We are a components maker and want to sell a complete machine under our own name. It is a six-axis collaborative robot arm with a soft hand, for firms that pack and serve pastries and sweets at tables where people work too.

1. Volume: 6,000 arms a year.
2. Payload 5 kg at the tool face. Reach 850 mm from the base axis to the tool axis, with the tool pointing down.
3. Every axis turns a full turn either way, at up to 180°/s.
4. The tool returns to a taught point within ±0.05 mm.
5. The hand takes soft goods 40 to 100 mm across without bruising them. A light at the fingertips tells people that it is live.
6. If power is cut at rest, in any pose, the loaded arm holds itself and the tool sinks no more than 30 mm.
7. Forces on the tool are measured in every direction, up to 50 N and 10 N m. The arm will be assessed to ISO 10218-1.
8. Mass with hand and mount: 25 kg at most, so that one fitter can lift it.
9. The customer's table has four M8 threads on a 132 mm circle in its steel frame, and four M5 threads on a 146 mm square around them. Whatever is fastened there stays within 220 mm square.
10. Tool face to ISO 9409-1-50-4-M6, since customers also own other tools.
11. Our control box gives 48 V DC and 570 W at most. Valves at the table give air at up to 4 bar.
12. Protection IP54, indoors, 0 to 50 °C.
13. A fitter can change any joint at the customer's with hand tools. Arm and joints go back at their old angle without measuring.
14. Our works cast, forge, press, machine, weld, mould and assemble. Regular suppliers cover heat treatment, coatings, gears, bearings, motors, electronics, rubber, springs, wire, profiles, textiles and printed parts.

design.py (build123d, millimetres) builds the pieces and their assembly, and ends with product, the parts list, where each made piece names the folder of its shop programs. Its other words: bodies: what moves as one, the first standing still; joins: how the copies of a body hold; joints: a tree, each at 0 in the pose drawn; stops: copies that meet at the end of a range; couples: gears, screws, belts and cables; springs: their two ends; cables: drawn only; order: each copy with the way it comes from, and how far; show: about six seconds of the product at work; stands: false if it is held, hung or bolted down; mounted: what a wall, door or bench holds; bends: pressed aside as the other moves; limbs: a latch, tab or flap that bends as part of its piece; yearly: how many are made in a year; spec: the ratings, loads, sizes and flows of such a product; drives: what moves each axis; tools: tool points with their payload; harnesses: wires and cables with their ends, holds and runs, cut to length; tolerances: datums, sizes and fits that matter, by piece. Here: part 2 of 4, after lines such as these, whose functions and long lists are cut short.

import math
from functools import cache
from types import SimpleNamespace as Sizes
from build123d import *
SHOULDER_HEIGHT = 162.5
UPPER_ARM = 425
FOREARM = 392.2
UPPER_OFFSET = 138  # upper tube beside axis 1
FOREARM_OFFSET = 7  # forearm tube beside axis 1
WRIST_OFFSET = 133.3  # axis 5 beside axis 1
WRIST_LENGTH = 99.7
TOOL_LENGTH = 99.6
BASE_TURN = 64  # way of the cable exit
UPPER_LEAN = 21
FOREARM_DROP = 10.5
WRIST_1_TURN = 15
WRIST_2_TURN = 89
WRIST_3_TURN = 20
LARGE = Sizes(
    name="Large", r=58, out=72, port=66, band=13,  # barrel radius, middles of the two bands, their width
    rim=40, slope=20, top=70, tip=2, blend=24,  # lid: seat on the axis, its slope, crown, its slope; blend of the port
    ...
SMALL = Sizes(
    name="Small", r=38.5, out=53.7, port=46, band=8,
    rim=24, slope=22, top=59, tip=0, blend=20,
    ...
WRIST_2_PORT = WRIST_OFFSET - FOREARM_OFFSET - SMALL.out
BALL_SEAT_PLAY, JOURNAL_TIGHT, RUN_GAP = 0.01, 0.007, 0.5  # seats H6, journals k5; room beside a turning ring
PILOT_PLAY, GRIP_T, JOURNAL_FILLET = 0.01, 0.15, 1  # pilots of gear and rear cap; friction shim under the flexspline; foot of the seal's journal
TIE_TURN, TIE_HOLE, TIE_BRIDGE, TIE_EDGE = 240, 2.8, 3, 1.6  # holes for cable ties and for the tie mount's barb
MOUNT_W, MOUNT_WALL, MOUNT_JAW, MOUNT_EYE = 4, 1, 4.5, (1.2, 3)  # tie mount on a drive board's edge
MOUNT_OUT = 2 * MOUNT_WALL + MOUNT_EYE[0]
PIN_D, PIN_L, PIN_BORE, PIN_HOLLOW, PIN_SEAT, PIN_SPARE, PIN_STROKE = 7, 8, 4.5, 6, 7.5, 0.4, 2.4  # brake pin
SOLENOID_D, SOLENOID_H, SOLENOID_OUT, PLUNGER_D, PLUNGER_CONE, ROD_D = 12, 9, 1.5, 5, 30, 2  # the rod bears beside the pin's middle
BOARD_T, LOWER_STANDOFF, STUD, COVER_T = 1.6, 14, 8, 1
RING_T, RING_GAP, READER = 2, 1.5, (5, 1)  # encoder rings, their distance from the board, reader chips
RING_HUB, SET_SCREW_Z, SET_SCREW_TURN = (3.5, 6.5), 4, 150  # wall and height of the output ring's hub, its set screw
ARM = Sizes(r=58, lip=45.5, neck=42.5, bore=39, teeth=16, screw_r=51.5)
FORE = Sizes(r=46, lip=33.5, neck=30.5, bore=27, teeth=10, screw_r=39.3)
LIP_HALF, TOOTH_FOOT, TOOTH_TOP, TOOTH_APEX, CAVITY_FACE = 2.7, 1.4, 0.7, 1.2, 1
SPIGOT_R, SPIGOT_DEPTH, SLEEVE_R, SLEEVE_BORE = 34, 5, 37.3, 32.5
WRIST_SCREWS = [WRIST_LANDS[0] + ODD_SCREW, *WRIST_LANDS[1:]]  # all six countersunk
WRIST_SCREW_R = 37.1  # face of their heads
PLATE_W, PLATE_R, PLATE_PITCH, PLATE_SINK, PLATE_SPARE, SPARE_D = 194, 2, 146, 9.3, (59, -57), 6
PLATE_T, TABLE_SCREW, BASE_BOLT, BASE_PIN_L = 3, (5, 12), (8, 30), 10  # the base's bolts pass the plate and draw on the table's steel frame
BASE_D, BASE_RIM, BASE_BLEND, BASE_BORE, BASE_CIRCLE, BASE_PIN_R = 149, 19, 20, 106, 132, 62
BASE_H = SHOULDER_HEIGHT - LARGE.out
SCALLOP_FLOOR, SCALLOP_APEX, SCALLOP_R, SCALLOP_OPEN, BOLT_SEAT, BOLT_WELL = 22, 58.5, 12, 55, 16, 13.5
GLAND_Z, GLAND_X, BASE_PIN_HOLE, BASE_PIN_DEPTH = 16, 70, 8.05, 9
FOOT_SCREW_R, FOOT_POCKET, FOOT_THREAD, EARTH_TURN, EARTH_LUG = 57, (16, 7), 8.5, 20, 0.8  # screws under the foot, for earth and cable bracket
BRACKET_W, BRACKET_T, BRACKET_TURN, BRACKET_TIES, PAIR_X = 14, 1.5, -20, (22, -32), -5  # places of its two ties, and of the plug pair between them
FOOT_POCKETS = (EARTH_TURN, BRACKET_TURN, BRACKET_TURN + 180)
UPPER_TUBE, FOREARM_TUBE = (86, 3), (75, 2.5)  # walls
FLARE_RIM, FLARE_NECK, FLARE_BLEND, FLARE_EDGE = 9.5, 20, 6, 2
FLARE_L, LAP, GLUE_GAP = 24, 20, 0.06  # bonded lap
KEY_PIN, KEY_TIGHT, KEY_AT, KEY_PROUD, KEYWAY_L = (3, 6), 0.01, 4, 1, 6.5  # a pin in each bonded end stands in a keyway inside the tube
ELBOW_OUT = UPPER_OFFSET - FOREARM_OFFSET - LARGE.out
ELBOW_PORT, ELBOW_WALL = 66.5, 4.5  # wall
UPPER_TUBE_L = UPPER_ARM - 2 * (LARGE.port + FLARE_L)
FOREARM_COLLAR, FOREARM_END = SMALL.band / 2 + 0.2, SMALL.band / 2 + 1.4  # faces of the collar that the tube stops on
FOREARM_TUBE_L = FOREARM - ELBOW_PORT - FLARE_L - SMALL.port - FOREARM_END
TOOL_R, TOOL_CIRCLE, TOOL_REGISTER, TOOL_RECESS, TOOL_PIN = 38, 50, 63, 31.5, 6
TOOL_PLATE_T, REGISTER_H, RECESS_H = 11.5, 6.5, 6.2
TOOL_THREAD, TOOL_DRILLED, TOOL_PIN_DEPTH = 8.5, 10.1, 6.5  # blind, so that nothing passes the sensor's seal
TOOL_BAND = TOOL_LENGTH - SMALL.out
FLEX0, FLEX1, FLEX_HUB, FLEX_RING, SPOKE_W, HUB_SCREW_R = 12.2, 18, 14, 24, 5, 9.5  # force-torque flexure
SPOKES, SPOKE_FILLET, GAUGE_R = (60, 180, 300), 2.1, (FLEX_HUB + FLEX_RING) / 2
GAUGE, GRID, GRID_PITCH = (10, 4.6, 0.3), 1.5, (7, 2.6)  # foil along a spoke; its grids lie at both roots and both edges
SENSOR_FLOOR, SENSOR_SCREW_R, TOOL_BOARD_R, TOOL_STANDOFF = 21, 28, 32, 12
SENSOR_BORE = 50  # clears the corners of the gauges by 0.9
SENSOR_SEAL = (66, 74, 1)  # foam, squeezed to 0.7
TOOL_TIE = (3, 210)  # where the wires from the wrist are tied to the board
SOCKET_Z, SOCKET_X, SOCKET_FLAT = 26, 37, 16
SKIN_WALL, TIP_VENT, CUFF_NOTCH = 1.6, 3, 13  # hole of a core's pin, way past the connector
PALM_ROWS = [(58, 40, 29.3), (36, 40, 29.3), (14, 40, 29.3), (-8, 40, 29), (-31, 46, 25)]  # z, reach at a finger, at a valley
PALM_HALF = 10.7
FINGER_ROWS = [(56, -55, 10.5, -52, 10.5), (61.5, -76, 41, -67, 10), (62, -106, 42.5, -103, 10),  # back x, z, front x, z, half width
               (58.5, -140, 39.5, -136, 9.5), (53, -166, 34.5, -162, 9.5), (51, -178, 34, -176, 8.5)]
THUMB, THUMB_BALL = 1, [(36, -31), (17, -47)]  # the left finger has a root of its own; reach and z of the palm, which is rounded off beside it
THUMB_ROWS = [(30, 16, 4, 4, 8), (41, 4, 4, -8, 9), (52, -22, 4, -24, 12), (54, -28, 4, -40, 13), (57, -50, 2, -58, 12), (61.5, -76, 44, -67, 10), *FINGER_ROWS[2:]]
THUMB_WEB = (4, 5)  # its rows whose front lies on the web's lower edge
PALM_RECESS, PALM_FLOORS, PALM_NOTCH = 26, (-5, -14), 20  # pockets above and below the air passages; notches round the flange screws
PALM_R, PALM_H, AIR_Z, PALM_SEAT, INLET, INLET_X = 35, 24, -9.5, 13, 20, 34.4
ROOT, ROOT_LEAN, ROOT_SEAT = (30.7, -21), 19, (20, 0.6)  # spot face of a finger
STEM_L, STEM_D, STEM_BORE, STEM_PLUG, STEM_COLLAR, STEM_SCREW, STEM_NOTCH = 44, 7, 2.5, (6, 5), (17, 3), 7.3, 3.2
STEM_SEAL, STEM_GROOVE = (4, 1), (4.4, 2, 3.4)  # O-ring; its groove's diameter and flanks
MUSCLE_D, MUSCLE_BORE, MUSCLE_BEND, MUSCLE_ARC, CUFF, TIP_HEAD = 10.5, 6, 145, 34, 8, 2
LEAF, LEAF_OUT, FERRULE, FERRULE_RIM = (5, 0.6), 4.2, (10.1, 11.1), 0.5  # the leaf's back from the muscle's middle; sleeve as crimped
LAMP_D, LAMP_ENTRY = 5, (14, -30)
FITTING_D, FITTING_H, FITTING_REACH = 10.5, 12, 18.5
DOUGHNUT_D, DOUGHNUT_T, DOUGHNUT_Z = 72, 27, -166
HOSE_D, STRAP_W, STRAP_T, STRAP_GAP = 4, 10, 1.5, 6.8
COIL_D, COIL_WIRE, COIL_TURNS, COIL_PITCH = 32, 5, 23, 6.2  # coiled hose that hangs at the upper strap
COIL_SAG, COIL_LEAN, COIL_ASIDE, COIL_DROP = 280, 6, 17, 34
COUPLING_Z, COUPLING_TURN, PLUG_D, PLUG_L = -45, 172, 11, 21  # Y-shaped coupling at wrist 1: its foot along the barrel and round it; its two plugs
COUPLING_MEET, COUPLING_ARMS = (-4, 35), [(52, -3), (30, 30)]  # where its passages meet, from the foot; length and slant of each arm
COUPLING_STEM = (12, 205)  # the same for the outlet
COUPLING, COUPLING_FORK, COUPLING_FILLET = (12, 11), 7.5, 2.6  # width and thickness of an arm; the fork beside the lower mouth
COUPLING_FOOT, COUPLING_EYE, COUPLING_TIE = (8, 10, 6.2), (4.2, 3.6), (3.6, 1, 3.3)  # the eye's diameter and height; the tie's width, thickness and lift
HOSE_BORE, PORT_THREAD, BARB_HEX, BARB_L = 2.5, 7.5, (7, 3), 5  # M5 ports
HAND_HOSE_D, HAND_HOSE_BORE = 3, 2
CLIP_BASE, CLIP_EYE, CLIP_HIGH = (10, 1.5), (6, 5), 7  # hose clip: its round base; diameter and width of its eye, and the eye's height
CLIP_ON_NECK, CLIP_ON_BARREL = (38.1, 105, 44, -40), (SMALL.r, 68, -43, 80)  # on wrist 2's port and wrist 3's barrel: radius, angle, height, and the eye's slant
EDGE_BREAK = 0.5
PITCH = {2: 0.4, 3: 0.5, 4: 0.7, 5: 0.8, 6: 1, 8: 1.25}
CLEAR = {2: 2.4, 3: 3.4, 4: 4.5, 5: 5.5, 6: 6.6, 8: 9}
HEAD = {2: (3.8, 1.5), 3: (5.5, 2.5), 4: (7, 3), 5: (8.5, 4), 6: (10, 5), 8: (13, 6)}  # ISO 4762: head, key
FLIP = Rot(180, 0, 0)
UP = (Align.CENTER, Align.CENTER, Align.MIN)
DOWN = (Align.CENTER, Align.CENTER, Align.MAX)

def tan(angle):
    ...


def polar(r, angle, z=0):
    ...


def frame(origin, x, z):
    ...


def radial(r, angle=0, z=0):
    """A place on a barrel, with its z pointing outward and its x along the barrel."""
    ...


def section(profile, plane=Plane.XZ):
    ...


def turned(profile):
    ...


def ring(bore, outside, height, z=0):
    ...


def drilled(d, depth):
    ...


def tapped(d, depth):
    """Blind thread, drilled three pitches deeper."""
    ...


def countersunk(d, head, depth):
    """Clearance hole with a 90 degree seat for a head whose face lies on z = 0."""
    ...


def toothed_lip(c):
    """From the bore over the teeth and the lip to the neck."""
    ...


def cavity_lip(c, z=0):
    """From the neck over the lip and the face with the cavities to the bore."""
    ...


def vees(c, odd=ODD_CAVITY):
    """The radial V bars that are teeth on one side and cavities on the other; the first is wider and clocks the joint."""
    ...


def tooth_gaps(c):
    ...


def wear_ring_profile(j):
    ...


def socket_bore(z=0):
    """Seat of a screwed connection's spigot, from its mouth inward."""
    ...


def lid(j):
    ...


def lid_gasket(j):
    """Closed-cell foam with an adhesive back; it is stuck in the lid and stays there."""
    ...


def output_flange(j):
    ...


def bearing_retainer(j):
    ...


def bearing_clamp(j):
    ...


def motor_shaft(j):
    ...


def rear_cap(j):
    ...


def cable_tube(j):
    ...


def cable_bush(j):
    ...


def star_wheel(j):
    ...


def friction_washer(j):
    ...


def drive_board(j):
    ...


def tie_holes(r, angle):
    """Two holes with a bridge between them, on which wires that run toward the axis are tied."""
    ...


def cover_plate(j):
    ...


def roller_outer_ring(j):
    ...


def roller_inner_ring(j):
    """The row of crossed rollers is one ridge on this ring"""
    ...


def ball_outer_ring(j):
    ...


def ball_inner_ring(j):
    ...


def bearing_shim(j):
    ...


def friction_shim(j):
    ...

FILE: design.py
def lip_seal(bore, outside, b):
    """As sold: the case is larger than its seat, and the lip smaller than its shaft."""
    r, lip, o = bore / 2, bore / 2 - 0.2, outside / 2 + 0.15
    return turned([(r + 0.8, 0), (o, 0, 0.3), (o, b, 0.3), (o - 1, b), (o - 1, 1), (r + 1.2, 1), (r + 0.7, b - 0.5), (lip, b - 0.7), (lip, b - 1.2)])


def output_seal(j):
    return lip_seal(*j.main_seal)


def shaft_seal(j):
    return lip_seal(*j.shaft_seal)


def circular_spline(j):
    r, (outside, b) = j.pitch_d / 2 + 0.1, j.spline
    with BuildPart() as spline:  # its 202 fine teeth are a smooth face
        revolve(section([(r, 0), (outside / 2, 0, 0.5), (outside / 2, b, 0.5), (r, b)]), Axis.Z)
        with PolarLocations(j.spline_r, j.spline_n):
            Hole(CLEAR[j.spline_screw[0]] / 2)
    return spline.part


def flexspline(j):
    r, bore, boss, top = j.pitch_d / 2 - 0.1, j.cup_bore / 2, j.cup_boss[0] / 2, j.cup + j.spline[1] - 0.5
    with BuildPart() as cup:  # its 200 fine teeth are a smooth face
        revolve(section([(bore, 0), (boss, 0, 0.3), (boss, 1.8), (r - 0.4, 1.8, 1.2), (r - 0.4, j.cup - 1), (r, j.cup), (r, top), (r - 0.9, top),
                         (r - 0.9, 2.3, 0.9), (boss, 2.3), (boss, j.cup_boss[1]), (bore, j.cup_boss[1])]), Axis.Z)
        with PolarLocations(j.cup_r, j.cup_n):
            Hole(CLEAR[j.cup_screw[0]] / 2)
    return cup.part


def wave_generator(j):
    r, b, web, ball = j.pitch_d / 2 - 1.1, j.spline[1] - 0.5, j.shaft0 - j.spline0, j.pitch_d * 0.07
    seat = (j.ball[0] + JOURNAL_TIGHT + PILOT_PLAY) / 2
    with BuildPart() as cam:  # hollow cam in its thin ball bearing; its oval of a few tenths is round here
        revolve(section([(j.shaft_bore / 2, 0), (r - 1 - ball, 0), (r - 1 - ball, 1.5), (r - 1, 1.5), (r - 1, 0), (r, 0, 0.3), (r, b, 0.3),
                         (seat, b, 0.3), (seat, web), (j.shaft_bore / 2, web)]), Axis.Z)
        with PolarLocations(j.shaft_r, 4):
            Hole(CLEAR[2] / 2)
    return cam.part


def motor_stator(j):
    outer, inner, rim = j.spline[0] / 2, j.air_d / 2, j.spline[0] / 2 - j.stack_rim
    low, high = -j.winding, j.stack + j.winding
    with BuildPart() as stator:
        revolve(section([(inner, 0), (inner + 1.3, 0), (inner + 1.3, low, 1), (rim, low, 0.6), (rim, 0), (outer, 0, 0.3), (outer, j.stack), (rim, j.stack),
                         (rim, high, 0.6), (inner + 1.3, high, 1), (inner + 1.3, j.stack), (inner, j.stack)]), Axis.Z)
        with Locations((0, 0, low), (0, 0, high)):
            with PolarLocations((rim + inner) / 2, 18, 5):  # gaps between the eighteen coils
                Box(rim - inner + 1, 0.8, 1.5 * j.winding, mode=Mode.SUBTRACT)
    return stator.part


def motor_rotor(j):
    outer, low, high = j.air_d / 2 - 0.6, -j.magnet_end, j.stack + j.magnet_end
    with BuildPart() as rotor:
        revolve(section([(j.rotor_bore / 2, low, 0.3), (outer, low), (outer, high), (j.rotor_bore / 2, high, 0.3)]), Axis.Z)
        with Locations((0, 0, j.stack / 2)):
            with PolarLocations(outer, 16):  # gaps between the sixteen magnets
                Box(3, 0.6, high - low, mode=Mode.SUBTRACT)
    return rotor.part


def clutch_spring(j):
    """Disc spring, pressed 0.55 (large) or 0.4 (small) flatter than it is sold, to the level part of its curve; drawn 0.2 into its washer"""
    inner, outer, (_, t, high) = j.tail / 2 + 0.15, j.clutch[0] / 2, j.clutch
    return turned([(inner, high - t), (inner + 0.8, high - t), (outer, -0.2), (outer, t - 0.2), (inner + 0.8, high), (inner, high)])


def circlip(j):
    r = j.clip[0] / 2
    with BuildPart() as clip:  # DIN 471
        with BuildSketch():
            with Locations((-0.5, 0)):
                Circle(r + 2.2)
            with Locations((r + 1.6, 0)):
                RectangleRounded(4, 8, 1.2)
                Rectangle(8, 1.2, mode=Mode.SUBTRACT)
            with Locations((r + 2, -2.2), (r + 2, 2.2)):
                Circle(0.85, mode=Mode.SUBTRACT)
            Circle(r, mode=Mode.SUBTRACT)
        extrude(amount=j.clip[1])
    return clip.part


def motor_encoder_ring(j):
    return ring(j.tail - 1, j.motor_ring, RING_T)


def output_encoder_ring(j):
    """A fixture sets it to its gap, and its screw bears on the flat of the cable tube."""
    bore, outer, hub = j.tube[0] / 2, j.output_ring / 2, j.tube[0] / 2 + RING_HUB[0]
    with BuildPart() as track:
        revolve(section([(bore, 0, 0.3), (outer, 0), (outer, RING_T), (hub, RING_T), (hub, RING_HUB[1], 0.5), (bore, RING_HUB[1])]), Axis.Z)
        with Locations(radial(hub, SET_SCREW_TURN, SET_SCREW_Z)):
            drilled(3, RING_HUB[0] + 1)
    return track.part


def tube_bearing(j):
    """Centres the cable tube in the motor shaft, and keeps the gear's grease off the board. One ring for the whole bearing"""
    bore, outside, b = j.tube_bearing
    return turned([(bore / 2, 0, 0.3), (outside / 2, 0, 0.2), (outside / 2, b, 0.2), (bore / 2, b, 0.3)])


def make_encoder_reader():
    with BuildPart() as chip:
        Box(READER[0], READER[0], READER[1], align=UP)
    return chip.part


def plunger_cone():
    """Heights at which the plunger's cone begins and ends."""
    return 2, 2 + (PLUNGER_D - ROD_D) / 2 / tan(PLUNGER_CONE)


def make_brake_solenoid():
    """Drawn switched on: the plunger lies in its conical pole."""
    r, rod, bore, (foot, top) = SOLENOID_D / 2, ROD_D / 2 + 0.05, PLUNGER_D / 2 + 0.05, plunger_cone()
    room, rise = top + 1 + PIN_STROKE, 0.05 / tan(PLUNGER_CONE)
    return turned([(rod, 0), (r, 0), (r, SOLENOID_H, 0.5), (0, SOLENOID_H), (0, room), (bore, room), (bore, top + rise), (rod, foot + rise)])


def make_brake_solenoid_plunger():
    rod, (foot, top) = LARGE.board1 - (LARGE.cap1 - PIN_SEAT + PIN_L), plunger_cone()
    return turned([(0, -rod), (ROD_D / 2, -rod, 0.2), (ROD_D / 2, foot), (PLUNGER_D / 2, top), (PLUNGER_D / 2, top + 1), (0, top + 1)])


# ---------------------------------------------------------------- The joint's pieces in their two sizes

def make_large_lid():
    return lid(LARGE)


def make_large_lid_gasket():
    return lid_gasket(LARGE)


def make_large_wear_ring():
    return turned(wear_ring_profile(LARGE))


def make_large_output_flange():
    return output_flange(LARGE)


def make_large_bearing_retainer():
    return bearing_retainer(LARGE)


def make_large_bearing_clamp():
    return bearing_clamp(LARGE)


def make_large_motor_shaft():
    return motor_shaft(LARGE)


def make_large_rear_cap():
    return rear_cap(LARGE)


def make_large_cable_tube():
    return cable_tube(LARGE)


def make_large_cable_bush():
    return cable_bush(LARGE)


def make_large_star_wheel():
    return star_wheel(LARGE)


def make_large_friction_washer():
    return friction_washer(LARGE)


def make_large_drive_board():
    return drive_board(LARGE)


def make_large_cover_plate():
    return cover_plate(LARGE)


def make_large_roller_outer_ring():
    return roller_outer_ring(LARGE)


def make_large_roller_inner_ring():
    return roller_inner_ring(LARGE)


def make_large_ball_outer_ring():
    return ball_outer_ring(LARGE)


def make_large_ball_inner_ring():
    return ball_inner_ring(LARGE)


def make_large_bearing_shim():
    return bearing_shim(LARGE)


def make_large_friction_shim():
    return friction_shim(LARGE)


def make_large_output_seal():
    return output_seal(LARGE)


def make_large_shaft_seal():
    return shaft_seal(LARGE)


def make_large_circular_spline():
    return circular_spline(LARGE)


def make_large_flexspline():
    return flexspline(LARGE)


def make_large_wave_generator():
    return wave_generator(LARGE)


def make_large_motor_stator():
    return motor_stator(LARGE)


def make_large_motor_rotor():
    return motor_rotor(LARGE)


def make_large_clutch_spring():
    return clutch_spring(LARGE)


def make_large_circlip():
    return circlip(LARGE)


def make_large_motor_encoder_ring():
    return motor_encoder_ring(LARGE)


def make_large_output_encoder_ring():
    return output_encoder_ring(LARGE)


def make_large_tube_bearing():
    return tube_bearing(LARGE)


def make_small_lid():
    return lid(SMALL)


def make_small_lid_gasket():
    return lid_gasket(SMALL)


def make_small_wear_ring():
    return turned(wear_ring_profile(SMALL))


def make_small_output_flange():
    return output_flange(SMALL)


def make_small_bearing_retainer():
    return bearing_retainer(SMALL)


def make_small_bearing_clamp():
    return bearing_clamp(SMALL)


def make_small_motor_shaft():
    return motor_shaft(SMALL)


def make_small_rear_cap():
    return rear_cap(SMALL)


def make_small_cable_tube():
    return cable_tube(SMALL)


def make_small_cable_bush():
    return cable_bush(SMALL)


def make_small_star_wheel():
    return star_wheel(SMALL)


def make_small_friction_washer():
    return friction_washer(SMALL)


def make_small_drive_board():
    return drive_board(SMALL)


def make_small_cover_plate():
    return cover_plate(SMALL)


def make_small_roller_outer_ring():
    return roller_outer_ring(SMALL)


def make_small_roller_inner_ring():
    return roller_inner_ring(SMALL)


def make_small_ball_outer_ring():
    return ball_outer_ring(SMALL)


def make_small_ball_inner_ring():
    return ball_inner_ring(SMALL)


def make_small_bearing_shim():
    return bearing_shim(SMALL)


def make_small_friction_shim():
    return friction_shim(SMALL)


def make_small_output_seal():
    return output_seal(SMALL)


def make_small_shaft_seal():
    return shaft_seal(SMALL)


def make_small_circular_spline():
    return circular_spline(SMALL)


def make_small_flexspline():
    return flexspline(SMALL)


def make_small_wave_generator():
    return wave_generator(SMALL)


def make_small_motor_stator():
    return motor_stator(SMALL)


def make_small_motor_rotor():
    return motor_rotor(SMALL)


def make_small_clutch_spring():
    return clutch_spring(SMALL)


def make_small_circlip():
    return circlip(SMALL)


def make_small_motor_encoder_ring():
    return motor_encoder_ring(SMALL)


def make_small_output_encoder_ring():
    return output_encoder_ring(SMALL)


def make_small_tube_bearing():
    return tube_bearing(SMALL)


# ---------------------------------------------------------------- Base, tubes and elbow

def make_mounting_plate():
    with BuildPart() as plate:  # a flat sheet under the foot; its pins keep the robot's place on the table
        with BuildSketch():
            RectangleRounded(PLATE_W, PLATE_W, PLATE_R)
        extrude(amount=PLATE_T)
        chamfer(edges().group_by(Axis.Z)[-1], EDGE_BREAK)
        with Locations((0, 0, PLATE_T)):
            with GridLocations(PLATE_PITCH, PLATE_PITCH, 2, 2):
                countersunk(TABLE_SCREW[0], PLATE_SINK, PLATE_T)
            with PolarLocations(BASE_CIRCLE / 2, 4, 45):
                drilled(CLEAR[BASE_BOLT[0]], PLATE_T)
            with PolarLocations(BASE_PIN_R, 2, 90):
                drilled(8, PLATE_T)
            with Locations(PLATE_SPARE):
                drilled(SPARE_D, PLATE_T)
    return plate.part


def base_profile():
    shoulder = BASE_H - LARGE.band / 2
    return [(BASE_BORE / 2, 0, 0.5), (BASE_D / 2, 0, 0.5), (BASE_D / 2, BASE_RIM, -BASE_BLEND), (ARM.r, shoulder - 2), (ARM.r, shoulder),
            *cavity_lip(ARM, BASE_H), (ARM.bore, shoulder - 6), (BASE_BORE / 2 - 3, shoulder - 14)]


def scallop_outline():
    """A bolt's notch in the flare, before its apex is rounded."""
    apex = SCALLOP_APEX + SCALLOP_R - SCALLOP_R / math.sin(math.radians(SCALLOP_OPEN))
    return [(apex + 25, -25 * tan(SCALLOP_OPEN)), (apex + 25, 25 * tan(SCALLOP_OPEN)), (apex, 0)]


def make_base():
    with BuildPart() as base:
        revolve(section(base_profile()), Axis.Z)
        add(Pos(0, 0, BASE_H) * vees(ARM), mode=Mode.SUBTRACT)
        for angle in range(45, 360, 90):
            with BuildSketch(Plane(Pos(0, 0, SCALLOP_FLOOR) * Rot(0, 0, angle))):
                Polygon(*scallop_outline(), align=None)
                fillet(vertices().sort_by(Axis.X)[0], SCALLOP_R)
            extrude(amount=BASE_H, mode=Mode.SUBTRACT)
        with Locations((0, 0, SCALLOP_FLOOR)):
            with PolarLocations(BASE_CIRCLE / 2, 4, 45):
                drilled(8.5, SCALLOP_FLOOR)
                drilled(BOLT_WELL, SCALLOP_FLOOR - BOLT_SEAT)
        with Locations(FLIP):
            with Locations((0, BASE_PIN_R)):
                drilled(BASE_PIN_HOLE, BASE_PIN_DEPTH)
        with BuildSketch():  # the second pin stands in a slot
            with Locations((0, BASE_PIN_R)):
                SlotCenterToCenter(2, BASE_PIN_HOLE, rotation=90)
        extrude(amount=BASE_PIN_DEPTH, mode=Mode.SUBTRACT)
        with Locations(radial(GLAND_X, 0, GLAND_Z)):
            Cylinder(12, 10, align=UP, mode=Mode.SUBTRACT)
            drilled(16, 11)  # M16 x 1.5
            drilled(14.5, 22)
        with BuildSketch():
            for angle in FOOT_POCKETS:
                SlotCenterPoint(polar(BASE_BORE / 2 - 5, angle), polar(FOOT_SCREW_R, angle), FOOT_POCKET[0])
        extrude(amount=FOOT_POCKET[1], mode=Mode.SUBTRACT)
        with Locations(*(Pos(polar(FOOT_SCREW_R, angle, FOOT_POCKET[1])) * FLIP for angle in FOOT_POCKETS)):
            tapped(4, FOOT_THREAD)
    return base.part


def bracket_holes():
    """(diameter, x, y) of the holes for screws and ties."""
    return [*((CLEAR[4], side * FOOT_SCREW_R, 0) for side in (-1, 1)), *((TIE_HOLE, *at) for x in BRACKET_TIES for at in tie_holes(x, 0))]


def make_cable_bracket():
    with BuildPart() as bracket:  # lies across the foot's open underside and carries the arm's plug pair
        with BuildSketch():
            RectangleRounded(2 * FOOT_SCREW_R + BRACKET_W, BRACKET_W, BRACKET_W / 2 - 1)
            for d, x, y in bracket_holes():
                with Locations((x, y)):
                    Circle(d / 2, mode=Mode.SUBTRACT)
        extrude(amount=BRACKET_T)
    return bracket.part


def tube_seat(tube):
    return tube[0] / 2 - tube[1] + 0.4


def tube_profile(tube, length):
    outer, inner, seat = tube[0] / 2, tube[0] / 2 - tube[1], tube_seat(tube)
    return [(seat, 0, 0.3), (outer, 0), (outer, length), (seat, length, 0.3), (seat, length - LAP), (inner, length - LAP), (inner, LAP), (seat, LAP)]


def keyway(tube):
    """Its width, and its floor from the axis."""
    return KEY_PIN[0] + 0.03, tube_seat(tube) + KEY_PROUD + 0.15


def link_tube(tube, length):
    width, floor = keyway(tube)
    with BuildPart() as link:
        revolve(section(tube_profile(tube, length)), Axis.Z)
        with Locations((0, 0, 0), (0, 0, length)):
            Box(floor, width, 2 * KEYWAY_L, align=(Align.MIN, Align.CENTER, Align.CENTER), mode=Mode.SUBTRACT)
    return link.part


def make_upper_tube():
    return link_tube(UPPER_TUBE, UPPER_TUBE_L)


def make_forearm_tube():
    return link_tube(FOREARM_TUBE, FOREARM_TUBE_L)


def key_place(tube, shoulder, angle=0):
    return radial(tube_seat(tube) - GLUE_GAP, angle, shoulder + KEY_AT)


def flare_profile(c, tube):
    spigot, top = tube_seat(tube) - GLUE_GAP, FLARE_L + LAP - 0.5
    inner = spigot - 2.8
    bore = [(inner, TOOTH_FOOT + 0.6), (c.bore, TOOTH_FOOT + 0.6)] if inner < c.bore else [(inner, FLARE_NECK - 3), (c.bore, FLARE_RIM)]
    return [*toothed_lip(c), (c.r, LARGE.band / 2), (c.r, FLARE_RIM, -FLARE_EDGE), (tube[0] / 2, FLARE_NECK, -FLARE_BLEND), (tube[0] / 2, FLARE_L),
            (spigot, FLARE_L), (spigot, top, 0.6), (inner, top, 0.5), *bore]


def flare(c, tube):
    with BuildPart() as end:
        revolve(section(flare_profile(c, tube)), Axis.Z)
        add(tooth_gaps(c), mode=Mode.SUBTRACT)
        with Locations(key_place(tube, FLARE_L)):
            drilled(KEY_PIN[0] - KEY_TIGHT, KEY_PIN[1])
    return end.part


def make_upper_tube_flare():
    return flare(ARM, UPPER_TUBE)


def make_forearm_flare():
    return flare(FORE, FOREARM_TUBE)


def forearm_spigot_profile():
    seat, collar, bore, top = tube_seat(FOREARM_TUBE) - GLUE_GAP, FOREARM_TUBE[0] / 2, SPIGOT_R - 6, FOREARM_END + LAP - 0.5
    return [(bore, -SPIGOT_DEPTH, 0.5), (SPIGOT_R - 0.02, -SPIGOT_DEPTH, 0.4), (SPIGOT_R - 0.02, FOREARM_COLLAR), (SMALL.r, FOREARM_COLLAR),
            (SMALL.r, FOREARM_COLLAR + 0.5), (collar, FOREARM_END), (seat, FOREARM_END), (seat, top, 0.6), (seat - 2.8, top),
            (seat - 2.8, FOREARM_END + 2), (bore, FOREARM_COLLAR)]


def make_forearm_spigot():
    with BuildPart() as spigot:
        revolve(section(forearm_spigot_profile()), Axis.Z)
        with Locations(*(radial(SPIGOT_R, a) for a in WRIST_SCREWS)):
            drilled(3, 7)
        with Locations(key_place(FOREARM_TUBE, FOREARM_END, 180)):
            drilled(KEY_PIN[0] - KEY_TIGHT, KEY_PIN[1])
    return spigot.part


def elbow_bend(wall=0):
    """Quarter bend that narrows from the elbow joint's band to the forearm's."""
    x, z = ELBOW_PORT - LARGE.band / 2, ELBOW_OUT - LARGE.band / 2
    with BuildPart() as bend:
        for k in range(7):
            (c, s, _), ease = polar(1, 15 * k), 3 * (k / 6) ** 2 - 2 * (k / 6) ** 3
            reach = x + (z - x) * ease
            with BuildSketch(Plane(origin=(x - reach * c, 0, z - reach * s), x_dir=(c, 0, s), z_dir=(s, 0, -c))):
                Circle(ARM.r + (FORE.r - ARM.r) * ease - wall)
        loft()
    return bend.part


def elbow_room():
    with BuildPart() as room:
        add(elbow_bend(ELBOW_WALL))
        split(bisect_by=Plane.XY.offset(ELBOW_OUT - LARGE.band / 2 - ELBOW_WALL), keep=Keep.BOTTOM)
        split(bisect_by=Plane.YZ.offset(ELBOW_PORT - LARGE.band / 2 - ELBOW_WALL), keep=Keep.BOTTOM)
        for c, place in elbow_ends():
            with Locations(place * Pos(0, 0, CAVITY_FACE)):
                Cylinder(c.bore, 16, align=DOWN)
    return room.part


def elbow_ends():
    return (ARM, Pos(0, 0, ELBOW_OUT)), (FORE, radial(ELBOW_PORT))


def make_elbow_piece():
    with BuildPart() as elbow:
        add(elbow_bend())
        for c, place in elbow_ends():
            add(place * turned([(0, -LARGE.band / 2), *cavity_lip(c)[:-1], (0, CAVITY_FACE)]))
        add(elbow_room(), mode=Mode.SUBTRACT)
        for c, place in elbow_ends():
            add(place * vees(c), mode=Mode.SUBTRACT)
    return elbow.part


# ---------------------------------------------------------------- Tool flange with force-torque sensor

def sensor_housing_profile():
    band = SMALL.band / 2
    return [(SENSOR_BORE / 2, FLEX1), (SPIGOT_R + 0.02, FLEX1), (SPIGOT_R + 0.02, FLEX1 - 1.5, 0.3), (TOOL_R, FLEX1 - 1.5), (TOOL_R, TOOL_BAND - band),
            (SLEEVE_R, TOOL_BAND - band), (SLEEVE_R, TOOL_BAND + band), *socket_bore(TOOL_BAND), (SLEEVE_BORE, TOOL_BAND - SPIGOT_DEPTH),
            (SLEEVE_BORE, SENSOR_FLOOR), (SENSOR_BORE / 2, SENSOR_FLOOR)]


def make_sensor_housing():
    with BuildPart() as body:
        revolve(section(sensor_housing_profile()), Axis.Z)
        with Locations(*(radial(WRIST_SCREW_R, a, TOOL_BAND) for a in WRIST_SCREWS)):
            countersunk(3, 5.5, 5)
        with Locations((0, 0, SENSOR_FLOOR)):
            with PolarLocations(SENSOR_SCREW_R, 6, 30):
                drilled(CLEAR[3], SENSOR_FLOOR - FLEX1)
        with Locations(radial(SOCKET_X, 0, SOCKET_Z)):
            Box(SOCKET_FLAT, TOOL_R, 2, align=UP, mode=Mode.SUBTRACT)
            drilled(8, 6)  # M8 x 0.5
    return body.part


def sensor_flexure_profile():
    hub0 = TOOL_PLATE_T - 1
    return [(0, hub0), (FLEX_HUB - 0.52, hub0, 0.3), (FLEX_HUB - 0.52, FLEX0), (TOOL_R, FLEX0), (TOOL_R, FLEX1 - 1.6), (SPIGOT_R, FLEX1 - 1.6),
            (SPIGOT_R, FLEX1, 0.4), (0, FLEX1)]


def flexure_windows(corner=SPOKE_FILLET):
    with BuildSketch() as windows:
        Circle(FLEX_RING)
        Circle(FLEX_HUB, mode=Mode.SUBTRACT)
        with PolarLocations(FLEX_RING, 3, 60):
            Rectangle(FLEX_RING, SPOKE_W, mode=Mode.SUBTRACT)
        fillet(vertices().filter_by(lambda v: abs(v.Y) > 0.1), corner)
    return windows.sketch


def make_sensor_flexure():
    with BuildPart() as flexure:  # hub and ring on three spokes
        revolve(section(sensor_flexure_profile()), Axis.Z)
        extrude(flexure_windows(), FLEX1, mode=Mode.SUBTRACT)
        with PolarLocations(SENSOR_SCREW_R, 6, 30):
            Hole(1.5)
        with PolarLocations(HUB_SCREW_R, 6, 30):
            Hole(2)
    return flexure.part


def tool_plate_profile():
    return [(0, RECESS_H), (TOOL_RECESS / 2, RECESS_H), (TOOL_RECESS / 2, 0, 0.4), (TOOL_REGISTER / 2, 0, 0.5), (TOOL_REGISTER / 2, REGISTER_H),
            (TOOL_R - 0.5, REGISTER_H, 0.8), (TOOL_R - 0.5, TOOL_PLATE_T), (FLEX_HUB - 0.5, TOOL_PLATE_T), (FLEX_HUB - 0.5, TOOL_PLATE_T - 1), (0, TOOL_PLATE_T - 1)]


def make_tool_flange():
    with BuildPart() as plate:  # ISO 9409-1-50-4-M6
        revolve(section(tool_plate_profile()), Axis.Z)
        with Locations(FLIP):
            with PolarLocations(TOOL_CIRCLE / 2, 4, 45):
                drilled(6, TOOL_THREAD)
                drilled(5, TOOL_DRILLED)
            with Locations((TOOL_CIRCLE / 2, 0)):
                drilled(TOOL_PIN, TOOL_PIN_DEPTH)
                drilled(TOOL_PIN - 0.2, TOOL_PIN_DEPTH + 1)
        with Locations(Pos(0, 0, RECESS_H) * FLIP):
            with PolarLocations(HUB_SCREW_R, 6, 30):
                countersunk(4, 9, TOOL_PLATE_T - RECESS_H)
    return plate.part


def make_sensor_seal():
    return ring(*SENSOR_SEAL)


def make_strain_gauge():
    """Four double grids make two full bridges: root against root for force along the axis, and crosswise for force round it."""
    length, width, high = GAUGE
    with BuildPart() as gauge:
        Box(length, width, high, align=UP)
        with GridLocations(*GRID_PITCH, 2, 2):
            Box(GRID, GRID, high + 0.1, align=UP)
    return gauge.part


def tool_board_outline():
    with BuildSketch() as outline:
        Circle(TOOL_BOARD_R)
        with Locations(*(Rot(0, 0, a) * Pos(GAUGE_R + 11, 0) for a in (0, *SPOKES))):  # ways for the leads
            SlotCenterToCenter(20, 6, mode=Mode.SUBTRACT)
        with Locations(*tie_holes(*TOOL_TIE)):
            Circle(TIE_HOLE / 2, mode=Mode.SUBTRACT)
    return outline.sketch

def make_tool_board():
    with BuildPart() as board:
        extrude(tool_board_outline(), BOARD_T)
        with PolarLocations(SENSOR_SCREW_R, 3, 90):
            Hole(1.6)
    return board.part


def make_tool_connector():
    """M8 panel connector, eight pins, IEC 61076-2-104."""
    with BuildPart() as connector:
        revolve(section([(0, -5), (4, -5, 0.3), (4, 9, 0.3), (0, 9)]), Axis.Z)
        with BuildSketch():
            RegularPolygon(5, 6, major_radius=False)
        extrude(amount=3)
    return connector.part


def make_tool_plug():
    with BuildPart() as plug:  # angled M8 plug; its coupling nut, which alone turns, is one solid with it
        revolve(section([(4, 4), (5, 4), (5, 22, 1.5), (0, 22), (0, 9), (4, 9)]), Axis.Z)
        with Locations(frame((0, 0, 16.5), (0, 0, 1), (-1, 0, 0))):
            Cone(4.2, 2.8, 18, align=UP)
    return plug.part


# ---------------------------------------------------------------- Hand

def smooth_faces(points, panels):
    """Freeform faces drawn toward a cage of four-sided panels; the panels at the cage's open edge only steer."""
    round_ = {}
    for panel in panels:
        for k, v in enumerate(panel):
            round_.setdefault(v, []).append(panel[k:] + panel[:k])
    left, right, corner = {}, {}, {}
    for v, near in round_.items():
        n = len(near) if len(near) > 2 else 4
        for _, b, c, d in near:
            left[v, b] = right[v, d] = (points[v] * n + (points[b] + points[d]) * 2 + points[c]) / (n + 5)
        corner[v] = sum((left[p[:2]] for p in near), Vector()) / len(near)

    def edge(a, b):
        return (left[a, b] + right[a, b]) / 2

    return [Face.make_bezier_surface([[corner[a], edge(a, b), edge(b, a), corner[b]], [edge(a, d), left[a, b], left[b, c], edge(b, c)],
                                      [edge(d, a), left[d, a], left[c, d], edge(c, b)], [corner[d], edge(d, c), edge(c, d), corner[c]]])
            for a, b, c, d in panels if all(len(round_[v]) > 2 for v in (a, b, c, d))]


def finger_ring(back, back_z, front, front_z, half, w=0, rise=0):
    """The four corners of the cage round a finger, drawn in by w."""
    return [(back - w, w - half, back_z + rise), (back - w, half - w, back_z + rise), (front + w, half - w, front_z + rise), (front + w, w - half, front_z + rise)]


def palm_form(w):
    """A round cuff that flows into three bowed fingers, and ends in a ball on the thumb's side."""
    points, panels, fork, last = {}, [], len(PALM_ROWS), len(PALM_ROWS) + len(FINGER_ROWS) - 1
    rows = [[(x - w, w / 4 - PALM_HALF, z), (x - w, PALM_HALF - w / 4, z), (v - 0.73 * w, v - 0.73 * w, z)] for z, x, v in PALM_ROWS]
    for k, (back, back_z, front, front_z, half) in enumerate(FINGER_ROWS, fork):
        front, front_z = (half - 2 * w, front_z + w) if k == fork else (front, front_z + 0.6 * w * (k == fork + 1))
        rows.append(finger_ring(back, back_z, front, front_z, half, w, w * (k == last)))
    ball = rows[:fork - 1] + [[(x - w, y, z + w) for _, y, _ in row[:2]] + row[2:] for row, (x, z) in zip(rows[fork - 1:], THUMB_BALL)]
    for f in range(4):
        cage = ball if f == THUMB else rows
        points.update({(f, i, k): Vector(p).rotate(Axis.Z, 90 * f) for i, row in enumerate(cage) for k, p in enumerate(row)})

        def key(i, k):
            return ((f - 1) % 4, i, 2) if k == 3 and i <= fork else (f, i, k)

        for i in range(len(cage) - 1):
            panels += [(key(i, a), key(i + 1, a), key(i + 1, b), key(i, b)) for a, b in ((3, 0), (0, 1), (1, 2), (2, 3))[:3 + (i >= fork)]]
        panels.append(tuple(key(len(cage) - 1, k) for k in (3, 2, 1, 0)))
    panels.append(tuple((f, fork, 2) for f in (3, 2, 1, 0)))
    skin = smooth_faces(points, panels)
    cuff = Wire([e for face in skin for e in face.edges() if abs(e.center().Z - PALM_ROWS[1][0]) < 0.001])
    return Solid(Shell([*skin, Face(cuff)])).fix()


def thumb_form(w):
    """The left finger. Its flat root stands out of the cuff as a shoulder, and meets the palm's ball in a crease."""
    last = len(THUMB_ROWS) - 1
    rows = [finger_ring(back, back_z, front, front_z + w * (i in THUMB_WEB), half, w, w * (i == last)) for i, (back, back_z, front, front_z, half) in enumerate(THUMB_ROWS)]
    points = {(i, k): Vector(p).rotate(Axis.Z, 90 * THUMB) for i, row in enumerate(rows) for k, p in enumerate(row)}
    panels = [((i, k), (i + 1, k), (i + 1, (k + 1) % 4), (i, (k + 1) % 4)) for i in range(last) for k in range(4)]
    return Solid(Shell(smooth_faces(points, [*panels, tuple((0, k) for k in range(4)), tuple((last, k) for k in (3, 2, 1, 0))]))).fix()


@cache
def hand_form(wall=0):
    """The hand's outside, or with a wall the room in it."""
    with BuildPart() as form:
        add(palm_form(wall * 1.08))
        add(thumb_form(wall * 1.08))
    return form.part


def skin_holes():
    """(y, z, diameter) of the holes at the back of the cuff: air fitting and lamp wires."""
    return [(polar(TOOL_R + 1, INLET)[1], AIR_Z, 11.5), (*LAMP_ENTRY, 6)]


def cuff_openings():
    with BuildPart() as openings:
        with BuildSketch(Plane.YZ.offset(25)):
            SlotCenterPoint((0, PALM_ROWS[1][0]), (0, SOCKET_Z), CUFF_NOTCH)
            for y, z, d in skin_holes():
                with Locations((y, z)):
                    Circle(d / 2)
        extrude(amount=30)
    return openings.part


def finger_end(angle):
    """At the muscle's end, with z toward the fingertip."""
    return finger_root(angle) * along_muscle(MUSCLE_ARC) * FLIP


def tip_vent(angle):
    """The pin that steadies a finger's core leaves this hole. Air leaves by it as the skin is pulled on; a drop of silicone then shuts it."""
    return finger_end(angle) * ring(0, TIP_VENT, 26, CUFF + TIP_HEAD + 4)


def hand_room():
    """Each fingertip is solid and grips its muscle's sleeve; the lamp lies free in a pocket, and its wires in a groove."""
    socket, pocket, head = FERRULE[1] / 2 - 0.15, LAMP_D / 2 + 0.6, CUFF + TIP_HEAD
    with BuildPart() as filling:
        revolve(section([(socket, 1), (20, 1), (20, 50), (0, 50), (0, head + 9), (pocket, head + 9, 1.2), (pocket, head + 0.3), (socket, head + 0.3)]), Axis.Z)
        extrude(section([(0, 0), (0, head + 3.5), (-7.3, head + 3.5, 2), (-7.3, 0)]), 1.4, both=True, mode=Mode.SUBTRACT)
    with BuildPart() as room:
        add(hand_form(SKIN_WALL))
        for angle in range(0, 360, 90):
            add(finger_end(angle) * filling.part, mode=Mode.SUBTRACT)
    return room.part


def make_hand_skin():
    with BuildPart() as skin:
        add(hand_form())
        add(hand_room(), mode=Mode.SUBTRACT)
        add([cuff_openings(), *map(tip_vent, range(0, 360, 90))], mode=Mode.SUBTRACT)
    return skin.part


def palm_profile():
    pilot, cone, recess, (upper, lower) = TOOL_RECESS / 2 - 0.02, ROOT[1] - ROOT_SEAT[1], PALM_RECESS / 2, PALM_FLOORS
    return [(0, lower), (recess, lower), (recess, -PALM_H), (ROOT[0] - (PALM_H + cone) / tan(ROOT_LEAN), -PALM_H), (PALM_R, cone + (PALM_R - ROOT[0]) * tan(ROOT_LEAN)),
            (PALM_R, 0, 1), (pilot, 0), (pilot, 3, 0.5), (recess, 3), (recess, upper), (0, upper)]


def finger_root(angle):
    """On the palm's cone; the finger runs toward -z and its back is +x."""
    return Rot(0, 0, angle) * Pos(ROOT[0], 0, ROOT[1]) * Rot(0, -ROOT_LEAN, 0)


def along_muscle(angle):
    return Pos(-MUSCLE_BEND, 0, -STEM_L) * Rot(0, angle, 0) * Pos(MUSCLE_BEND, 0, 0)


def make_palm_manifold():
    with BuildPart() as palm:  # ISO 9409-1-50-4-M6 on top
        revolve(section(palm_profile()), Axis.Z)
        with BuildSketch(Plane.XY.offset(-PALM_SEAT)):
            with PolarLocations(0, 4, 45):
                SlotCenterPoint((PALM_R, 0), (TOOL_CIRCLE / 2, 0), PALM_NOTCH)
        extrude(amount=-PALM_H, mode=Mode.SUBTRACT)
        with PolarLocations(TOOL_CIRCLE / 2, 4, 45):
            drilled(CLEAR[6], PALM_SEAT)
        with Locations((TOOL_CIRCLE / 2, 0)):
            drilled(TOOL_PIN + 0.1, 4.5)
        for angle in (90, 180):  # two cross passages, plugged at their mouths
            with Locations(radial(PALM_R, angle, AIR_Z)):
                drilled(5, PALM_R + ROOT[0])
                drilled(6, 7.5)
        with Locations(radial(INLET_X, INLET, AIR_Z)):
            Cylinder(5.5, 2, align=UP, mode=Mode.SUBTRACT)
            drilled(4.2, INLET_X)
            drilled(5, 5.5)
        with Locations(*(finger_root(a) * FLIP for a in range(0, 360, 90))):
            Cylinder(ROOT_SEAT[0] / 2, 3, align=UP, mode=Mode.SUBTRACT)
            drilled(4.2, AIR_Z - ROOT[1] + 1)
            drilled(STEM_PLUG[0] - 0.2, STEM_PLUG[1] + 1.5)
            drilled(STEM_PLUG[0], STEM_PLUG[1] + 0.5)
            Cone(STEM_PLUG[0] / 2 - 0.5, STEM_PLUG[0] / 2 + 0.5, 1, align=DOWN, mode=Mode.SUBTRACT)
            with Locations((0, STEM_SCREW)):
                tapped(3, 6)
    return palm.part


def nipple(way, z):
    """From its root at z to its end, with two grooves that the crimped rubber flows into."""
    r = MUSCLE_BORE / 2
    grooves = [(r - deep, z + way * (at + step)) for at in (2, 5) for deep, step in ((0, 0), (0.3, 0), (0.3, 1), (0, 1))]
    return [(r, z), *grooves, (r, z + way * CUFF, 0.5)]


def finger_stem_profile():
    plug, collar, (groove, low, high) = STEM_PLUG[0] / 2 - 0.02, STEM_COLLAR[0] / 2, STEM_GROOVE
    return [(STEM_BORE / 2, STEM_PLUG[1]), (plug, STEM_PLUG[1], 0.4), (plug, high), (groove / 2, high), (groove / 2, low), (plug, low), (plug, 0),
            (collar, 0), (collar, -STEM_COLLAR[1]), (STEM_D / 2, -STEM_COLLAR[1]), (STEM_D / 2, CUFF - STEM_L), *nipple(-1, CUFF - STEM_L), (STEM_BORE / 2, -STEM_L)]


def make_finger_stem():
    with BuildPart() as stem:  # plugs into the palm; a screw through the notch in its collar holds it and aims the finger
        revolve(section(finger_stem_profile()), Axis.Z)
        with BuildSketch():
            SlotCenterPoint((0, -STEM_SCREW - 3), (0, -STEM_SCREW), STEM_NOTCH)
        extrude(amount=-STEM_COLLAR[1], mode=Mode.SUBTRACT)
    return stem.part


def make_finger_seal():
    with BuildPart() as seal:
        Torus((STEM_GROOVE[0] + STEM_SEAL[1]) / 2, STEM_SEAL[1] / 2)
    return seal.part


def finger_tip_profile():
    head, neck = MUSCLE_D / 2 - 0.5, -CUFF - FERRULE_RIM
    return [(0, -CUFF - TIP_HEAD), (head, -CUFF - TIP_HEAD, 0.8), (head, neck), (STEM_D / 2, neck), (STEM_D / 2, -CUFF), *nipple(1, -CUFF), (0, 0)]


def make_finger_tip():
    return turned(finger_tip_profile())  # shuts the muscle and carries the lamp


def make_finger_sleeve():
    inner, outer, end = FERRULE[0] / 2, FERRULE[1] / 2, CUFF + FERRULE_RIM
    return turned([(inner, 0), (outer, 0), (outer, end, 0.3), (STEM_D / 2, end), (STEM_D / 2, CUFF), (inner, CUFF)])  # its rim closes on stem or tip


def bowed(outline, radius):
    """A straight cuff along +x, an arc that rises at this radius, and a second cuff."""
    bend = Axis((CUFF, 0, radius), (0, -1, 0))
    start = Plane.YZ.offset(CUFF) * outline
    with BuildPart() as bow:
        extrude(start, -CUFF)
        revolve(start, bend, MUSCLE_ARC)
        extrude(start.rotate(bend, MUSCLE_ARC), CUFF)
    return bow.part


def make_finger_muscle():
    with BuildSketch() as outline:  # rubber tube in a braid, drawn under pressure; the leaf lies between the two
        Circle(MUSCLE_D / 2)
        Circle(MUSCLE_BORE / 2, mode=Mode.SUBTRACT)
        with Locations((0, -LEAF_OUT)):
            Rectangle(*LEAF, align=(Align.CENTER, Align.MIN), mode=Mode.SUBTRACT)
    return bowed(outline.sketch, MUSCLE_BEND)


def make_finger_leaf():
    with BuildSketch() as outline:  # crimped in both sleeves; it keeps the muscle's back from shortening, so that it bends
        Rectangle(*LEAF, align=(Align.CENTER, Align.MIN))
    return bowed(outline.sketch, MUSCLE_BEND + LEAF_OUT)


def make_finger_lamp():
    with BuildPart() as lamp:
        Cylinder(LAMP_D / 2 + 0.4, 1, align=UP)
        Cylinder(LAMP_D / 2, 6.1, align=UP)
        with Locations((0, 0, 6.1)):
            Sphere(LAMP_D / 2)
    return lamp.part


def make_air_fitting():
    r = FITTING_D / 2
    with BuildPart() as elbow:  # push-in elbow, M5; its swivel, collar and seal ring are one solid with it
        revolve(section([(0, -4), (2.5, -4, 0.4), (2.5, 4), (r, 4), (r, FITTING_H + r, 1), (0, FITTING_H + r)]), Axis.Z)
        with BuildSketch():
            RegularPolygon(4, 6, major_radius=False)
        extrude(amount=4)
        add(radial(0, 0, FITTING_H) * turned([(0, 0), (4, 0), (4, r + 0.5), (r, r + 1.5), (r, FITTING_REACH, 1), (0, FITTING_REACH)]))
        with Locations(radial(FITTING_REACH, 0, FITTING_H)):
            drilled(2.2, FITTING_REACH)
        with Locations((0, 0, FITTING_H + 2)):
            drilled(2.5, FITTING_H + 6)
    return elbow.part


def make_doughnut():
    with BuildPart() as doughnut:
        Torus((DOUGHNUT_D - DOUGHNUT_T) / 2, DOUGHNUT_T / 2)
    return doughnut.part


def strap(r, width=STRAP_W, thickness=STRAP_T, gap=STRAP_GAP, bulge=12):
    """A strap round a tube and over what it holds, which lies on its +x side."""
    reach = r + gap - bulge
    turn = math.degrees(math.acos((r - bulge) / reach))
    with BuildPart() as band:
        with BuildSketch(Plane.XY.offset(-width / 2)):
            for t, mode in ((thickness, Mode.ADD), (0, Mode.SUBTRACT)):
                (ax, ay, _), (bx, by, _) = polar(r + t, turn), polar(bulge + t, turn)
                with BuildLine():
                    ThreePointArc((ax, ay), (-r - t, 0), (ax, -ay))
                    Line((ax, -ay), (reach + bx, -by))
                    ThreePointArc((reach + bx, -by), (reach + bulge + t, 0), (reach + bx, by))
                    Line((reach + bx, by), (ax, ay))
                make_face(mode=mode)
        extrude(amount=width)
    return band.part


def make_coiled_hose():
    """Its straight end runs up the upper tube through the origin; the coils hang below it in a bow."""
    r, up = (COIL_D - COIL_WIRE) / 2, Vector(0, 0, 1).rotate(Axis.X, UPPER_LEAN)
    hang = Pos(-COIL_ASIDE, 0, -COIL_DROP) * Rot(0, COIL_LEAN, 0) * Pos(-COIL_SAG, 0, 0)
    coils = [(hang * Rot(0, math.degrees(k / 8 * COIL_PITCH / COIL_SAG), 0) * Pos(COIL_SAG, 0, 0) * Pos(polar(r, 90 + 45 * k))).position
             for k in range(8 * COIL_TURNS + 1)]
    path = Edge.make_spline([*(up * s for s in (22, 11, 0, -11, -20)), Vector(-5, 12.5, 5 - COIL_DROP), *coils])
    stretches = [path.trim(k / COIL_TURNS / 2, (k + 1) / COIL_TURNS / 2) for k in range(2 * COIL_TURNS)]
    with BuildPart() as hose:  # a spare, joined to nothing; its bore is left out
        with BuildSketch(Plane(path @ 0, z_dir=path % 0)):
            Circle(COIL_WIRE / 2)
        sweep(path=Wire(stretches))
    return hose.part


def coupling_ports():
    """The mouths of both arms and of the outlet, with z pointing outward."""
    meet = Pos(*COUPLING_MEET, COUPLING_FOOT[2] + COUPLING[1] / 2)
    return [meet * Rot(0, 0, slant) * Rot(90, 0, 0) * Pos(0, 0, length) for length, slant in (*COUPLING_ARMS, COUPLING_STEM)]


def coupling_outline():
    """Two splayed arms, one shorter than the other, that run together in one stem."""
    upper, lower, stem = ([point(port, side * COUPLING[0] / 2, 0, 0)[:2] for side in (-1, 1)] for port in coupling_ports())
    fork = point(coupling_ports()[1], -COUPLING_FORK, 0, 0)[:2]
    with BuildSketch() as outline:
        Polygon(*map(tuple, [*upper, (fork[0], -COUPLING_FOOT[1] / 2 - 1), fork, lower[1], *stem]), align=None)
        fillet(vertices().sort_by_distance((*fork, 0))[0], COUPLING_FILLET)
    return outline.sketch


def coupling_eye():
    return frame((0, -COUPLING_FOOT[1] / 2, COUPLING_EYE[1]), (1, 0, 0), (0, -1, 0))


def make_hose_coupling():
    with BuildPart() as coupling:
        extrude(Plane.XY.offset(COUPLING_FOOT[2]) * coupling_outline(), COUPLING[1], dir=(0, 0, 1))
        Box(*COUPLING_FOOT, align=UP)
        with Locations(coupling_eye()):
            drilled(COUPLING_EYE[0], COUPLING_FOOT[1])
        for port, (length, _) in zip(coupling_ports(), (*COUPLING_ARMS, COUPLING_STEM)):
            with Locations(port):
                drilled(5 - PITCH[5], length + 1)
                drilled(5, PORT_THREAD + 1.5)
    return coupling.part


def make_hose_plug():
    bore, r, grip = HOSE_BORE / 2, PLUG_D / 2, PLUG_L - 8
    ribs = [(r - inset, z + step) for z in range(grip, PLUG_L, 2) for inset, step in ((1.9, 0), (1.9, 0.8), (1.3, 0.8), (1.3, 2))]
    with BuildPart() as plug:  # its ribbed kink guard is one solid with it
        revolve(section([(bore, -PORT_THREAD), (2.5, -PORT_THREAD, 0.4), (2.5, 0), (r, 0), (r, grip, 1), *ribs, (bore, PLUG_L)]), Axis.Z)
        with GridLocations(0, PLUG_D, 1, 2):
            Box(PLUG_D, 2, grip / 2, align=UP, mode=Mode.SUBTRACT)
    return plug.part


def make_hose_barb():
    bore, (flats, high) = HAND_HOSE_BORE / 2, BARB_HEX
    with BuildPart() as barb:  # drawn with the hose's end on it
        with BuildSketch():
            RegularPolygon(flats / 2, 6, major_radius=False)
            Circle(bore, mode=Mode.SUBTRACT)
        extrude(amount=high)
        revolve(section([(bore, -PORT_THREAD), (2.5, -PORT_THREAD, 0.4), (2.5, high), (2, high), (2, high + BARB_L, 0.4), (bore, high + BARB_L)]), Axis.Z)
    return barb.part


def make_hose_clip():
    diameter, thickness = CLIP_BASE
    with BuildPart() as clip:  # drawn shut; its latch is left out
        Cylinder(diameter / 2, thickness, align=UP)
        with BuildSketch(Plane.XZ):
            with Locations((0, CLIP_HIGH)):
                Circle(CLIP_EYE[0] / 2)
                Rectangle(CLIP_EYE[0], CLIP_HIGH - thickness / 2, align=(Align.CENTER, Align.MAX))
                Circle(HAND_HOSE_D / 2, mode=Mode.SUBTRACT)
        extrude(amount=CLIP_EYE[1] / 2, both=True)
    return clip.part


def make_coupling_tie():
    return strap(SMALL.r, *COUPLING_TIE, bulge=30)  # its head is left out


def make_upper_strap():
    return strap(UPPER_TUBE[0] / 2)


def make_forearm_strap():
    return strap(FOREARM_TUBE[0] / 2)


# ---------------------------------------------------------------- Standard parts

def key_socket(across, top, depth):
    with BuildPart() as socket:
        with BuildSketch(Plane.XY.offset(top)):
            RegularPolygon(across / 2, 6, major_radius=False)
        extrude(amount=-depth)
    return socket.part


def screw(d, length, head, key, depth):
    with BuildPart() as piece:
        revolve(section([(0, -length), (d / 2, -length, 0.12 * d), *head, (0, head[-1][1])]), Axis.Z)
        add(key_socket(key, head[-1][1], depth), mode=Mode.SUBTRACT)
    return piece.part


def cap_screw(d, length):
    return screw(d, length, [(d / 2, 0), (HEAD[d][0] / 2, 0), (HEAD[d][0] / 2, d, d / 10)], HEAD[d][1], 0.55 * d)


def sunk_screw(d, length, head, key):
    return screw(d, length, [(d / 2, (d - head) / 2), (head / 2, 0)], key, 0.4 * d)


def pan_screw(length):
    """The recess of these and of the six-lobe screws is a hexagon"""
    return screw(3, length, [(1.5, 0), (2.8, 0), (2.8, 1.1), (2.4, 1.9), (1.6, 2.4)], 2.3, 1.3)


def dowel(d, length):
    r = d / 2 + 0.005  # m6
    return turned([(0, 0), (r, 0, d / 10), (r, length, d / 10), (0, length)])


def standoff(length):
    with BuildPart() as post:
        with BuildSketch():
            RegularPolygon(2.5, 6, major_radius=False)
        extrude(amount=length)
        Cylinder(1.5, STUD, align=DOWN)
        with Locations((0, 0, length)):
            drilled(3, length - 2)
    return post.part


def make_tie_mount():
    """It is pushed on a board's edge, whose lower corner is the origin."""
    low = (Align.MIN, Align.CENTER, Align.MIN)
    with BuildPart() as mount:
        with Locations((-MOUNT_JAW, 0, -MOUNT_WALL)):
            Box(MOUNT_JAW + MOUNT_WALL, MOUNT_W, BOARD_T + 2 * MOUNT_WALL, align=low)
        with Locations((0, 0, (BOARD_T - MOUNT_EYE[1]) / 2 - MOUNT_WALL)):
            Box(MOUNT_OUT, MOUNT_W, MOUNT_EYE[1] + 2 * MOUNT_WALL, align=low)
        with Locations((-MOUNT_JAW, 0, 0)):
            Box(MOUNT_JAW, MOUNT_W, BOARD_T, align=low, mode=Mode.SUBTRACT)
        with Locations((MOUNT_WALL, 0, (BOARD_T - MOUNT_EYE[1]) / 2)):
            Box(MOUNT_EYE[0], MOUNT_W, MOUNT_EYE[1], align=low, mode=Mode.SUBTRACT)
        with BuildSketch(Plane.XZ):
            with Locations((-TIE_EDGE - 0.3, BOARD_T)):
                Polygon((0, 0), (-1.9, 0), (0, -0.4), align=None)
        extrude(amount=0.8, both=True)
    return mount.part


def make_cable_gland():
    with BuildPart() as gland:
        revolve(section([(4.5, -8), (8, -8), (8, 0), (7.6, 0), (7.6, 5.5), (10.6, 5.5), (10.6, 19), (10, 20.2), (7.6, 25), (4.5, 25)]), Axis.Z)
        with BuildSketch():
            RegularPolygon(9.5, 6, major_radius=False)
            Circle(4.5, mode=Mode.SUBTRACT)
        extrude(amount=3.5)
    return gland.part


# ---------------------------------------------------------------- Where the modules stand

AT_BASE = Pos(0, 0, PLATE_T) * Rot(0, 0, BASE_TURN)
AT_EARTH = AT_BASE * Pos(polar(FOOT_SCREW_R, EARTH_TURN, FOOT_POCKET[1])) * FLIP
AT_BRACKET = AT_BASE * Rot(0, 0, BRACKET_TURN) * Pos(0, 0, FOOT_POCKET[1] - BRACKET_T)
AT_1 = Pos(0, 0, PLATE_T + SHOULDER_HEIGHT)
AT_2 = AT_1 * radial(UPPER_OFFSET) * Rot(0, 0, UPPER_LEAN)
AT_3 = AT_2 * Pos(UPPER_ARM, 0, 0) * Rot(0, 0, 180)
ELBOW_TURN = FOREARM_DROP - UPPER_LEAN - 90
AT_ELBOW = AT_3 * Pos(0, 0, FOREARM_OFFSET - UPPER_OFFSET) * Rot(0, 0, ELBOW_TURN)
AT_4 = AT_ELBOW * frame((FOREARM, 0, 0), (-1, 0, 0), (0, 0, -1))
AT_5 = AT_4 * Rot(0, 0, WRIST_1_TURN) * radial(0, 0, FOREARM_OFFSET - WRIST_OFFSET)
AT_6 = AT_5 * Rot(0, 0, WRIST_2_TURN) * radial(0, 0, -WRIST_LENGTH)
AT_TOOL = AT_6 * Pos(0, 0, -TOOL_LENGTH) * Rot(0, 0, WRIST_3_TURN)
AT_FITTING = AT_TOOL * radial(INLET_X, INLET, AIR_Z)
AT_COUPLING = AT_4 * radial(SMALL.r, COUPLING_TURN, COUPLING_Z)
*AT_PLUGS, AT_BARB = (AT_COUPLING * port for port in coupling_ports())
AT_CLIPS = [at * radial(*seat) * Rot(0, 0, slant) for at, (*seat, slant) in ((AT_5 * radial(0), CLIP_ON_NECK), (AT_6, CLIP_ON_BARREL))]

LINKS = ["base", "shoulder", "upper arm", "forearm", "wrist 1 link", "wrist 2 link", "tool"]
# case: the link that carries the housing; output: the link on the flange; turn: the flange's angle on the housing
MODULES = [
    Sizes(name="base", j=LARGE, at=AT_1, turn=BASE_TURN, case=LINKS[1], output=LINKS[0], housing="Large housing", port=LARGE.port),
    Sizes(name="shoulder", j=LARGE, at=AT_2, turn=-UPPER_LEAN, case=LINKS[2], output=LINKS[1], housing="Large housing", port=LARGE.port),
    Sizes(name="elbow", j=LARGE, at=AT_3, turn=ELBOW_TURN, case=LINKS[2], output=LINKS[3], housing="Large housing", port=LARGE.port),
    Sizes(name="wrist 1", j=SMALL, at=AT_4, turn=WRIST_1_TURN, case=LINKS[3], output=LINKS[4], housing="Small housing", port=SMALL.port),
    Sizes(name="wrist 2", j=SMALL, at=AT_5, turn=WRIST_2_TURN, case=LINKS[4], output=LINKS[5], housing="Long small housing", port=WRIST_2_PORT),
    Sizes(name="wrist 3", j=SMALL, at=AT_6, turn=WRIST_3_TURN, case=LINKS[5], output=LINKS[6], housing="Small housing", port=SMALL.port)]
RATIO, SPEED = 100, 180
# Lasting and peak. The gears bear a mean of 108 and 11 N m and repeated peaks of 157 and 28; 67 and 7.8 hold for steady running at 2000 rpm.
# The motors give 1.6 and 0.25 N m x 100 x 0.7 = 112 and 17.5 without end, on 9.7 and 1.7 A; the peaks take 13 and 2.7 A.
TORQUE = {"Large": (108, 150), "Small": (11, 28)}
MOTOR_AMPS = {"Large": 9.7, "Small": 1.7}

PLACES, BODIES = {}, {link: [] for link in LINKS}
JOINS, JOINTS, COUPLES, DRIVES, STOPS, SPRINGS, LIMBS = [], [], [], [], [], [], []
BENDS = [["Coiled hose-1", f"Forearm {piece}-1"] for piece in ("tube", "strap")]


def point(place, *p):
    return [round(v, 3) for v in (place * Pos(*(p or (0, 0, 0)))).position]


def way(place, *d):
    return [round(v, 6) for v in (place * Pos(*(d or (0, 0, 1)))).position - place.position]


def copy(piece, body, *places):
    """Enters copies of a piece on a body, and gives their names."""
    known = PLACES.setdefault(piece, [])
    names = [f"{piece}-{len(known) + k + 1}" for k in range(len(places))]
    known += places
    BODIES.setdefault(body, []).extend(names)
    return names


def put(names, direction, travel=120):
    return {"put": names, "from": direction, "travel": travel}


def join(first, second, how):
    JOINS.extend([a, b, how] for a in first for b in second)
